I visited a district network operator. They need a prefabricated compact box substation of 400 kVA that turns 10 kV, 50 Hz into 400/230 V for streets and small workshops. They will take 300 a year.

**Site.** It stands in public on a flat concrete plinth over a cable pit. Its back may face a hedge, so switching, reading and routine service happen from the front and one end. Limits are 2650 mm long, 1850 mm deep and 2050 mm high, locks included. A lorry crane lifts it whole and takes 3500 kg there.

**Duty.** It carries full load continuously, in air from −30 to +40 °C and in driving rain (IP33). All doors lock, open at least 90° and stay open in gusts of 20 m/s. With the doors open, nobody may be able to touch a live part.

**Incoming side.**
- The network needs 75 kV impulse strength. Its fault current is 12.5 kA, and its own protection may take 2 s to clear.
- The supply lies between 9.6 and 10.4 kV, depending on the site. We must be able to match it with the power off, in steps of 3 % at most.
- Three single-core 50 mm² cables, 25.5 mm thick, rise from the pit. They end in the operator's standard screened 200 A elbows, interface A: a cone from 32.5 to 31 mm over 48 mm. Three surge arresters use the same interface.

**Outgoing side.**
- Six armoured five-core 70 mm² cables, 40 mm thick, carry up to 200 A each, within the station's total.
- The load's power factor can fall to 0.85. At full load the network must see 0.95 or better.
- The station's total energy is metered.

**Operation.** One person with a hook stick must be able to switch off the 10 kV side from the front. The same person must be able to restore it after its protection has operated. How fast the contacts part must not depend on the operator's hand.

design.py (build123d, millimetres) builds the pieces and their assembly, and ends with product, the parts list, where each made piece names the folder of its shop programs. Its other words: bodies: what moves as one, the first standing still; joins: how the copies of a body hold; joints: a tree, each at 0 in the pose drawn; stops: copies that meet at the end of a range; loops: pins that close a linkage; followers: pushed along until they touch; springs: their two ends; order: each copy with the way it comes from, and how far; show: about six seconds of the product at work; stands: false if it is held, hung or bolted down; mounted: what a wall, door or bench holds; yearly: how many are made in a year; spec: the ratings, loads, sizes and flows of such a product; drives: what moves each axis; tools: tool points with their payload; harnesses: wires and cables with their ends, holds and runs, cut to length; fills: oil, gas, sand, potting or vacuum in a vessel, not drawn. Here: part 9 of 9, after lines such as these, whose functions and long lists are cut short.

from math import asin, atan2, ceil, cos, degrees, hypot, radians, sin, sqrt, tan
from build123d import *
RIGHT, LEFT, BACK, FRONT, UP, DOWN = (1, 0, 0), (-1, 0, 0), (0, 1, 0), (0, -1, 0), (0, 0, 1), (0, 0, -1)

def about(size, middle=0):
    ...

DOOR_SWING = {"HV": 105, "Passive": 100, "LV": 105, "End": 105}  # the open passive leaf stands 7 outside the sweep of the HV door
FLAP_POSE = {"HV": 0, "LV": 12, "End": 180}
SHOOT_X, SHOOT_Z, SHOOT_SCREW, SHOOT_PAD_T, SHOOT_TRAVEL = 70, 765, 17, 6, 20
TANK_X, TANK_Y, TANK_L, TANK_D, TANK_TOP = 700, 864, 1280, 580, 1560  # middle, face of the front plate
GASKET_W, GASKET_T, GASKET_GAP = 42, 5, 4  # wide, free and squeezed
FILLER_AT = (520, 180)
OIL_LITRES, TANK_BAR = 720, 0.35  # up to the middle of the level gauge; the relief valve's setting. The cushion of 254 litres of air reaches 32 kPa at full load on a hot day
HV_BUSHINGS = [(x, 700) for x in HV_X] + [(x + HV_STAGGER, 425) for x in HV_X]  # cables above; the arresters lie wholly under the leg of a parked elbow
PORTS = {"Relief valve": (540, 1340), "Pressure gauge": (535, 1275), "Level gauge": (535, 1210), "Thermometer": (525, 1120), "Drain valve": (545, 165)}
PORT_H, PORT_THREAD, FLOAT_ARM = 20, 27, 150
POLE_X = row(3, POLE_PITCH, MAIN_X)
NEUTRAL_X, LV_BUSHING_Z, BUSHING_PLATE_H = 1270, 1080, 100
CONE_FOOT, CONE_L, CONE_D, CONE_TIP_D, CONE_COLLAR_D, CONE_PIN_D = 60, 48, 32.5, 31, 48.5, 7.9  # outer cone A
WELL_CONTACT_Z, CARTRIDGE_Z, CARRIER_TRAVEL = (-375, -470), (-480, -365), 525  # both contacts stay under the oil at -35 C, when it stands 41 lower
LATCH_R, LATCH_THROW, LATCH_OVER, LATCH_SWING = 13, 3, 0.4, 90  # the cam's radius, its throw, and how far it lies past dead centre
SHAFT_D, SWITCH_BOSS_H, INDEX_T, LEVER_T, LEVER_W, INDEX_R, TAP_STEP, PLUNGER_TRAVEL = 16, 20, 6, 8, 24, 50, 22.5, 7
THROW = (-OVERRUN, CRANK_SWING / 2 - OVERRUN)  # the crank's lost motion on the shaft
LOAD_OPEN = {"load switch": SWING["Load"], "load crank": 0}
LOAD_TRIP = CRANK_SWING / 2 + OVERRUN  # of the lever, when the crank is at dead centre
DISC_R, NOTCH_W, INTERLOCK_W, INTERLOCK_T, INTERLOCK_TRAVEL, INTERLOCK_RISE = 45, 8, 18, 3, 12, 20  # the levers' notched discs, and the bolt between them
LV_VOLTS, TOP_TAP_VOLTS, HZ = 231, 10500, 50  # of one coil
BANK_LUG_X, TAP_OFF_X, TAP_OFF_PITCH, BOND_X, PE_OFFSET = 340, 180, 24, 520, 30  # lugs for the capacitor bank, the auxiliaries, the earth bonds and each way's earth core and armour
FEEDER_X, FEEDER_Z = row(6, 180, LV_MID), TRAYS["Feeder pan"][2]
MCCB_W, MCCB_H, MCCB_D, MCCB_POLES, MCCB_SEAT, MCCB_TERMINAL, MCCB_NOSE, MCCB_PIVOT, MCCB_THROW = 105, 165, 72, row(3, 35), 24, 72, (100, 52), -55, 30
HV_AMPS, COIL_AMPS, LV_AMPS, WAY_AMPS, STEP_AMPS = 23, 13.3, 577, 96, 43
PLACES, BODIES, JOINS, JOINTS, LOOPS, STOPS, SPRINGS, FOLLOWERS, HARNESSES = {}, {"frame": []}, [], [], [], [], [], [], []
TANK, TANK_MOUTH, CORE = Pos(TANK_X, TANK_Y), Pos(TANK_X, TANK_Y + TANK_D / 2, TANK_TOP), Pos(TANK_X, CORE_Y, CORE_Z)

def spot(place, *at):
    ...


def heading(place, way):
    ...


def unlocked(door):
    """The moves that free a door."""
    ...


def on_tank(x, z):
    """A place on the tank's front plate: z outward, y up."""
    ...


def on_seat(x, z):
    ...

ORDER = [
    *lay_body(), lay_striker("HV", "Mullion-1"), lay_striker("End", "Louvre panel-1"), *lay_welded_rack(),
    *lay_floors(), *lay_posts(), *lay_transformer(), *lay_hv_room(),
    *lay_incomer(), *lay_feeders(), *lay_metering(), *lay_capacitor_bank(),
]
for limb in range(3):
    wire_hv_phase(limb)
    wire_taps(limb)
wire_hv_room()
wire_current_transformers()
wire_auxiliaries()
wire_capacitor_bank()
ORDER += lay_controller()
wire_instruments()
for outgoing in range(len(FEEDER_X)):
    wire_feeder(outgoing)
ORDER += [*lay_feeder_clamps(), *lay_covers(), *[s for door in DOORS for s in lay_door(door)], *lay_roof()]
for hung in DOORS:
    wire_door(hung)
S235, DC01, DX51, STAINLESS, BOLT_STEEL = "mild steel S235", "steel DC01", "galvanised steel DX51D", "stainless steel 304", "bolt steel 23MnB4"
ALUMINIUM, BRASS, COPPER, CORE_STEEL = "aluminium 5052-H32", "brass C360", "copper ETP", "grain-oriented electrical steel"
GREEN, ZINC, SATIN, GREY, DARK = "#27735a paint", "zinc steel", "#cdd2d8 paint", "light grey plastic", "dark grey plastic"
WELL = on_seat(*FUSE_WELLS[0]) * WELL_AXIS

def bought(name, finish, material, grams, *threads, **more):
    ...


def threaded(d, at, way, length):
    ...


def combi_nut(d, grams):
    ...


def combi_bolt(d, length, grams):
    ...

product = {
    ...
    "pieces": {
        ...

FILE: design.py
        "Socket breaker": bought("residual-current circuit breaker with overcurrent trip, 1-pole and N, 230 V C10, 30 mA", "white plastic", "PA6 V0", 200),
        "Busbar fuse": bought("busbar-mounting twin fuse base D02 400 V 50 kA, links gG 40 A and 16 A, with two captive M6 screws", "white plastic", "PA6 V0", 150, *[threaded(6, (x, 0, 0), BACK, 9) for x in about(TAP_OFF_PITCH)]),
        "Service socket": bought("modular socket 250 V 10 A", "white plastic", "PA6 V0", 90),
        "Test terminals": bought("row of 8 test disconnect terminals 6 mm2 for DIN rail, with shorting and earthing links", GREY, "PA6 V0", 210),
        "Control terminals": bought("row of 16 feed-through terminals 4 mm2 for DIN rail, bridged in five groups", GREY, "PA6 V0", 170),
        "Lamp": bought("LED cabinet lamp 230 V 5 W, class II, with movement sensor", "white plastic", "PC V0", 200),
        "Heater": bought("touch-safe PTC anti-condensation heater 230 V 100 W with thermostat and thermal fuse", "black plastic", "PA6-GF30 V0", 450),
        "Tie mount": bought("self-adhesive cable tie mount 25 x 25", "white plastic", "PA6 V0", 2),
        "Distribution block": bought("distribution block 1-pole 690 V 250 A for DIN rail", GREY, "PA6 V0", 420),
        "Step fuse": bought("fuse holder 3-pole 690 V for DIN rail, with links 22 x 58 gG 80 A", "white plastic", "PA6 V0", 620),
        "Bank control fuse": bought("fuse holder 3-pole 690 V for DIN rail, with links 10 x 38 gG 4 A", "white plastic", "PA6 V0", 190),
        "Contactor": bought("capacitor contactor 400 V 63 A, coil 230 V 8 W", GREY, "PA6-GF30 V0", 1400),
        "Capacitor": bought("three-phase power capacitor 400 V 30 kvar, 12 W, with discharge resistors", "aluminium", "aluminium 1050-H14", 3200, threaded(12, (0, 0, 0), DOWN, 16)),
        "Bolt M8x20": {"bought": "ISO4017 M8x20"},
        "Bolt M8x35": {"bought": "ISO4017 M8x35"},
        "Bolt M8x45": {"bought": "ISO4017 M8x45"},
        "Bolt M10x25": {"bought": "ISO4017 M10x25"},
        "Bolt M10x45": {"bought": "ISO4017 M10x45"},
        "Bolt M12x65": {"bought": "ISO4017 M12x65"},
        "Brass nut M20": {"bought": "ISO4035 M20", "finish": "brass", "material": BRASS},
        "Combi bolt M5x10": combi_bolt(5, 10, 3),
        "Combi bolt M6x12": combi_bolt(6, 12, 6),
        "Combi bolt M6x16": combi_bolt(6, 16, 7),
        "Combi bolt M8x12": combi_bolt(8, 12, 15),
        "Combi bolt M8x16": combi_bolt(8, 16, 16),
        "Combi bolt M8x20": combi_bolt(8, 20, 18),
        "Combi bolt M8x40": combi_bolt(8, 40, 23),
        "Washer bolt M8x20": bought("bolt M8 with captive extra large washer ISO 7094, 20 under the washer", ZINC, BOLT_STEEL, 26, threaded(8, (0, 0, 0), DOWN, 20)),
        "Washer bolt M8x25": bought("bolt M8 with captive extra large washer ISO 7094, 25 under the washer", ZINC, BOLT_STEEL, 28, threaded(8, (0, 0, 0), DOWN, 25)),
        "Combi bolt M10x22": combi_bolt(10, 22, 33),
        "Combi bolt M10x25": combi_bolt(10, 25, 35),
        "Combi bolt M10x30": combi_bolt(10, 30, 35),
        "Combi bolt M12x20": combi_bolt(12, 20, 50),
        "Combi bolt M12x25": combi_bolt(12, 25, 54),
        "Combi bolt M12x30": combi_bolt(12, 30, 54),
        "Combi bolt M12x35": combi_bolt(12, 35, 58),
        "Combi bolt M12x40": combi_bolt(12, 40, 63),
        "Combi bolt M12x45": combi_bolt(12, 45, 67),
        "Combi nut M6": combi_nut(6, 4),
        "Combi nut M8": combi_nut(8, 8),
        "Combi nut M10": combi_nut(10, 16),
        "Combi nut M12": combi_nut(12, 26),
        "Nut M12": {"bought": "ISO4032 M12"},
        "Screw M4x8": {"bought": "ISO7045 M4x8"},
        "Screw M4x16": {"bought": "ISO7045 M4x16"},
        "Screw M4x35": {"bought": "ISO7045 M4x35"},
        "Screw M5x8": {"bought": "ISO7045 M5x8"},
        "Screw M5x12": {"bought": "ISO7045 M5x12"},
        "Tapping screw 4.2x9.5": {"bought": "TAPPING 4.2x9.5"},
        "Tapping screw 4.8x13": {"bought": "TAPPING 4.8x13"},
        "Screw M6x12": {"bought": "ISO7045 M6x12"},
        "Screw M6x16": {"bought": "ISO7045 M6x16"},
        "Threaded rod M10x45": {"bought": "ROD M10x45"},
        "Threaded rod M12x220": {"bought": "ROD M12x220"},
        "Threaded rod M12x770": {"bought": "ROD M12x770"},
        "Large washer M5": bought("large washer ISO 7093 5", ZINC, S235, 1.2),
        "Large washer M6": bought("large washer ISO 7093 6", ZINC, S235, 2.8),
        "Washer M10": {"bought": "ISO7089 M10"},
    },
    "bodies": BODIES, "joins": JOINS, "joints": JOINTS, "loops": LOOPS, "stops": STOPS, "order": ORDER, "springs": SPRINGS, "followers": FOLLOWERS,
    "fills": [{"in": "Tank wrap-1", "of": "mineral oil", "litres": OIL_LITRES}],
    "drives": [],  # all that moves is worked by hand
    "tools": [],
    "stands": False, "mounted": ["Anchor strap-1", "Anchor strap-2", "Skid-1", "Skid-2"],  # on six M12 anchors in the plinth
    # HV, from the network's cables, 10 kV 23 A: elbows, bushings with arresters beside them, load switch, bayonet fuses, backup fuses, delta windings, tap switch.
    # LV, from the star windings, 400/230 V 577 A: bushings, current transformers, isolator, main breaker, busbars, six breakers of 250 A with outgoing cables.
    # Capacitor bank, from the busbars, 400 V 173 A: breaker, distribution blocks, and four steps of fuse, contactor and capacitor at 43 A.
    # Control, from 16 A fuses on the busbars through the C6 breaker, 400/230 V 1 A: energy meter, voltmeter and lamp.
    # Bank control, from behind the bank's breaker through 4 A fuses, 400/230 V 0.4 A: controller and through it the contactors' coils. With that breaker off every step drops out, and they come back one by one.
    # Service, from the 16 A fuse of L3 through the C10 breaker with its 30 mA trip, 230 V 10 A: socket and heater. The surge protector hangs on the 40 A fuses.
    # Metering, from the current transformers, 5 A: three to the ammeters and the energy meter, one to the controller.
    # Earth: star point, earth link, LV and HV earth bars, tank, core, arresters, surge protector, doors, and the two M12 terminals of the base. Covers and roof are bonded by their screws, on seats kept free of paint.
    "harnesses": HARNESSES,
    "show": [
        *[{"move": {f"{door} {part}": unlocked(door)[f"{door} {part}"] for door in FLAP_POSE}, "seconds": 0.4} for part in ("flap", "handle", "lock")],
        {"move": {f"{door} door": DOOR_SWING[door] for door in FLAP_POSE}, "seconds": 1.3},
        {"move": {"upper shoot bolt": SHOOT_TRAVEL, "lower shoot bolt": SHOOT_TRAVEL}, "seconds": 0.2},
        {"move": {"Passive door": DOOR_SWING["Passive"]}, "seconds": 0.9},
        {"move": {"capacitor breaker": MCCB_THROW, **{f"feeder {n + 1}": MCCB_THROW for n in range(len(FEEDER_X))}}, "seconds": 0.3},
        {"move": {"isolator": 90, "charging lever": 70}, "seconds": 0.5},
        {"move": {"load switch": LOAD_TRIP, "load crank": THROW[0], "charging lever": 0}, "seconds": 0.5},
        {"move": LOAD_OPEN, "seconds": 0.2},
        {"move": {"interlock": INTERLOCK_TRAVEL, "tap plunger": PLUNGER_TRAVEL, "fuse latch 2": LATCH_SWING}, "seconds": 0.3},
        {"move": {"tap switch": TAP_STEP, "fuse carrier 2": CARRIER_TRAVEL}, "seconds": 0.8},
        {"move": {"tap plunger": 0, "fuse carrier 2": 0}, "seconds": 0.6},
    ],
    "spec": {
        "size": [2390, 1660, 1840], "grams": 2600000,
        "volts": 10000, "amps": HV_AMPS, "hz": HZ, "bil_kv": 75, "watts_lost": 4870, "cooling": "ONAN", "ip": "IP33", "hot": {"Heater-1": 85},
        "ka": 12.5,  # the network's fault current; switch and leads bear what the fuses let through of it, not two seconds
        "loads": [{"in": "Tank wrap-1", "bar": TANK_BAR}, {"joint": "load switch", "newtons": 250}],  # the relief valve's setting; the pull of a hook stick
        "swap": {"pull": heading(WELL, UP), "grip": "Carrier latch-1", "release": "latch", "live": False, "tools": True},  # the bayonet fuses, by hook stick
        "flows": [{
            "of": "mineral oil", "bar": TANK_BAR, "in": spot(TANK_MOUTH, *FILLER_AT, GASKET_GAP), "out": spot(on_tank(*PORTS["Drain valve"]), 0, 0, PORT_H + 65),
            "open": {"drain": 90}, "shut": {"drain": 0}, "bore": 12,
        }],
        "mates": [
            ["HV bushing-1", "cone A", spot(on_seat(*HV_BUSHINGS[0]), 0, 0, CONE_FOOT), FRONT],
            ["Elbow-1", "elbow A", spot(on_seat(*HV_BUSHINGS[0]), 0, 0, CONE_FOOT), BACK],
            ["Bushing seat-1", "tank hole well", spot(on_seat(*HV_BUSHINGS[0]), 0, 0, 0), FRONT],
            ["Outer porcelain-1", "bushing 1/630"],
            ["Bushing plate-1", "tank hole 1/630", [POLE_X[0], TANK_Y, LV_BUSHING_Z], FRONT],
            ["Backup fuse-1", "HV fuse 292"],
            ["Fuse clip-1", "HV clips 292", spot(PLACES["Backup fuse"][0], 0, 0, 0), RIGHT],
            ["Incoming bar-1", "bar 40x10"],
            ["Current transformer-1", "CT window 40"],
            ["Meter rail-1", "DIN rail"],
            ["Surge breaker-1", "DIN foot"],
            ["Voltmeter-1", "meter 72"],
            ["Instrument strip-1", "cutout 72"],
            ["Controller panel-1", "cutout 144"],
        ],
    },
}
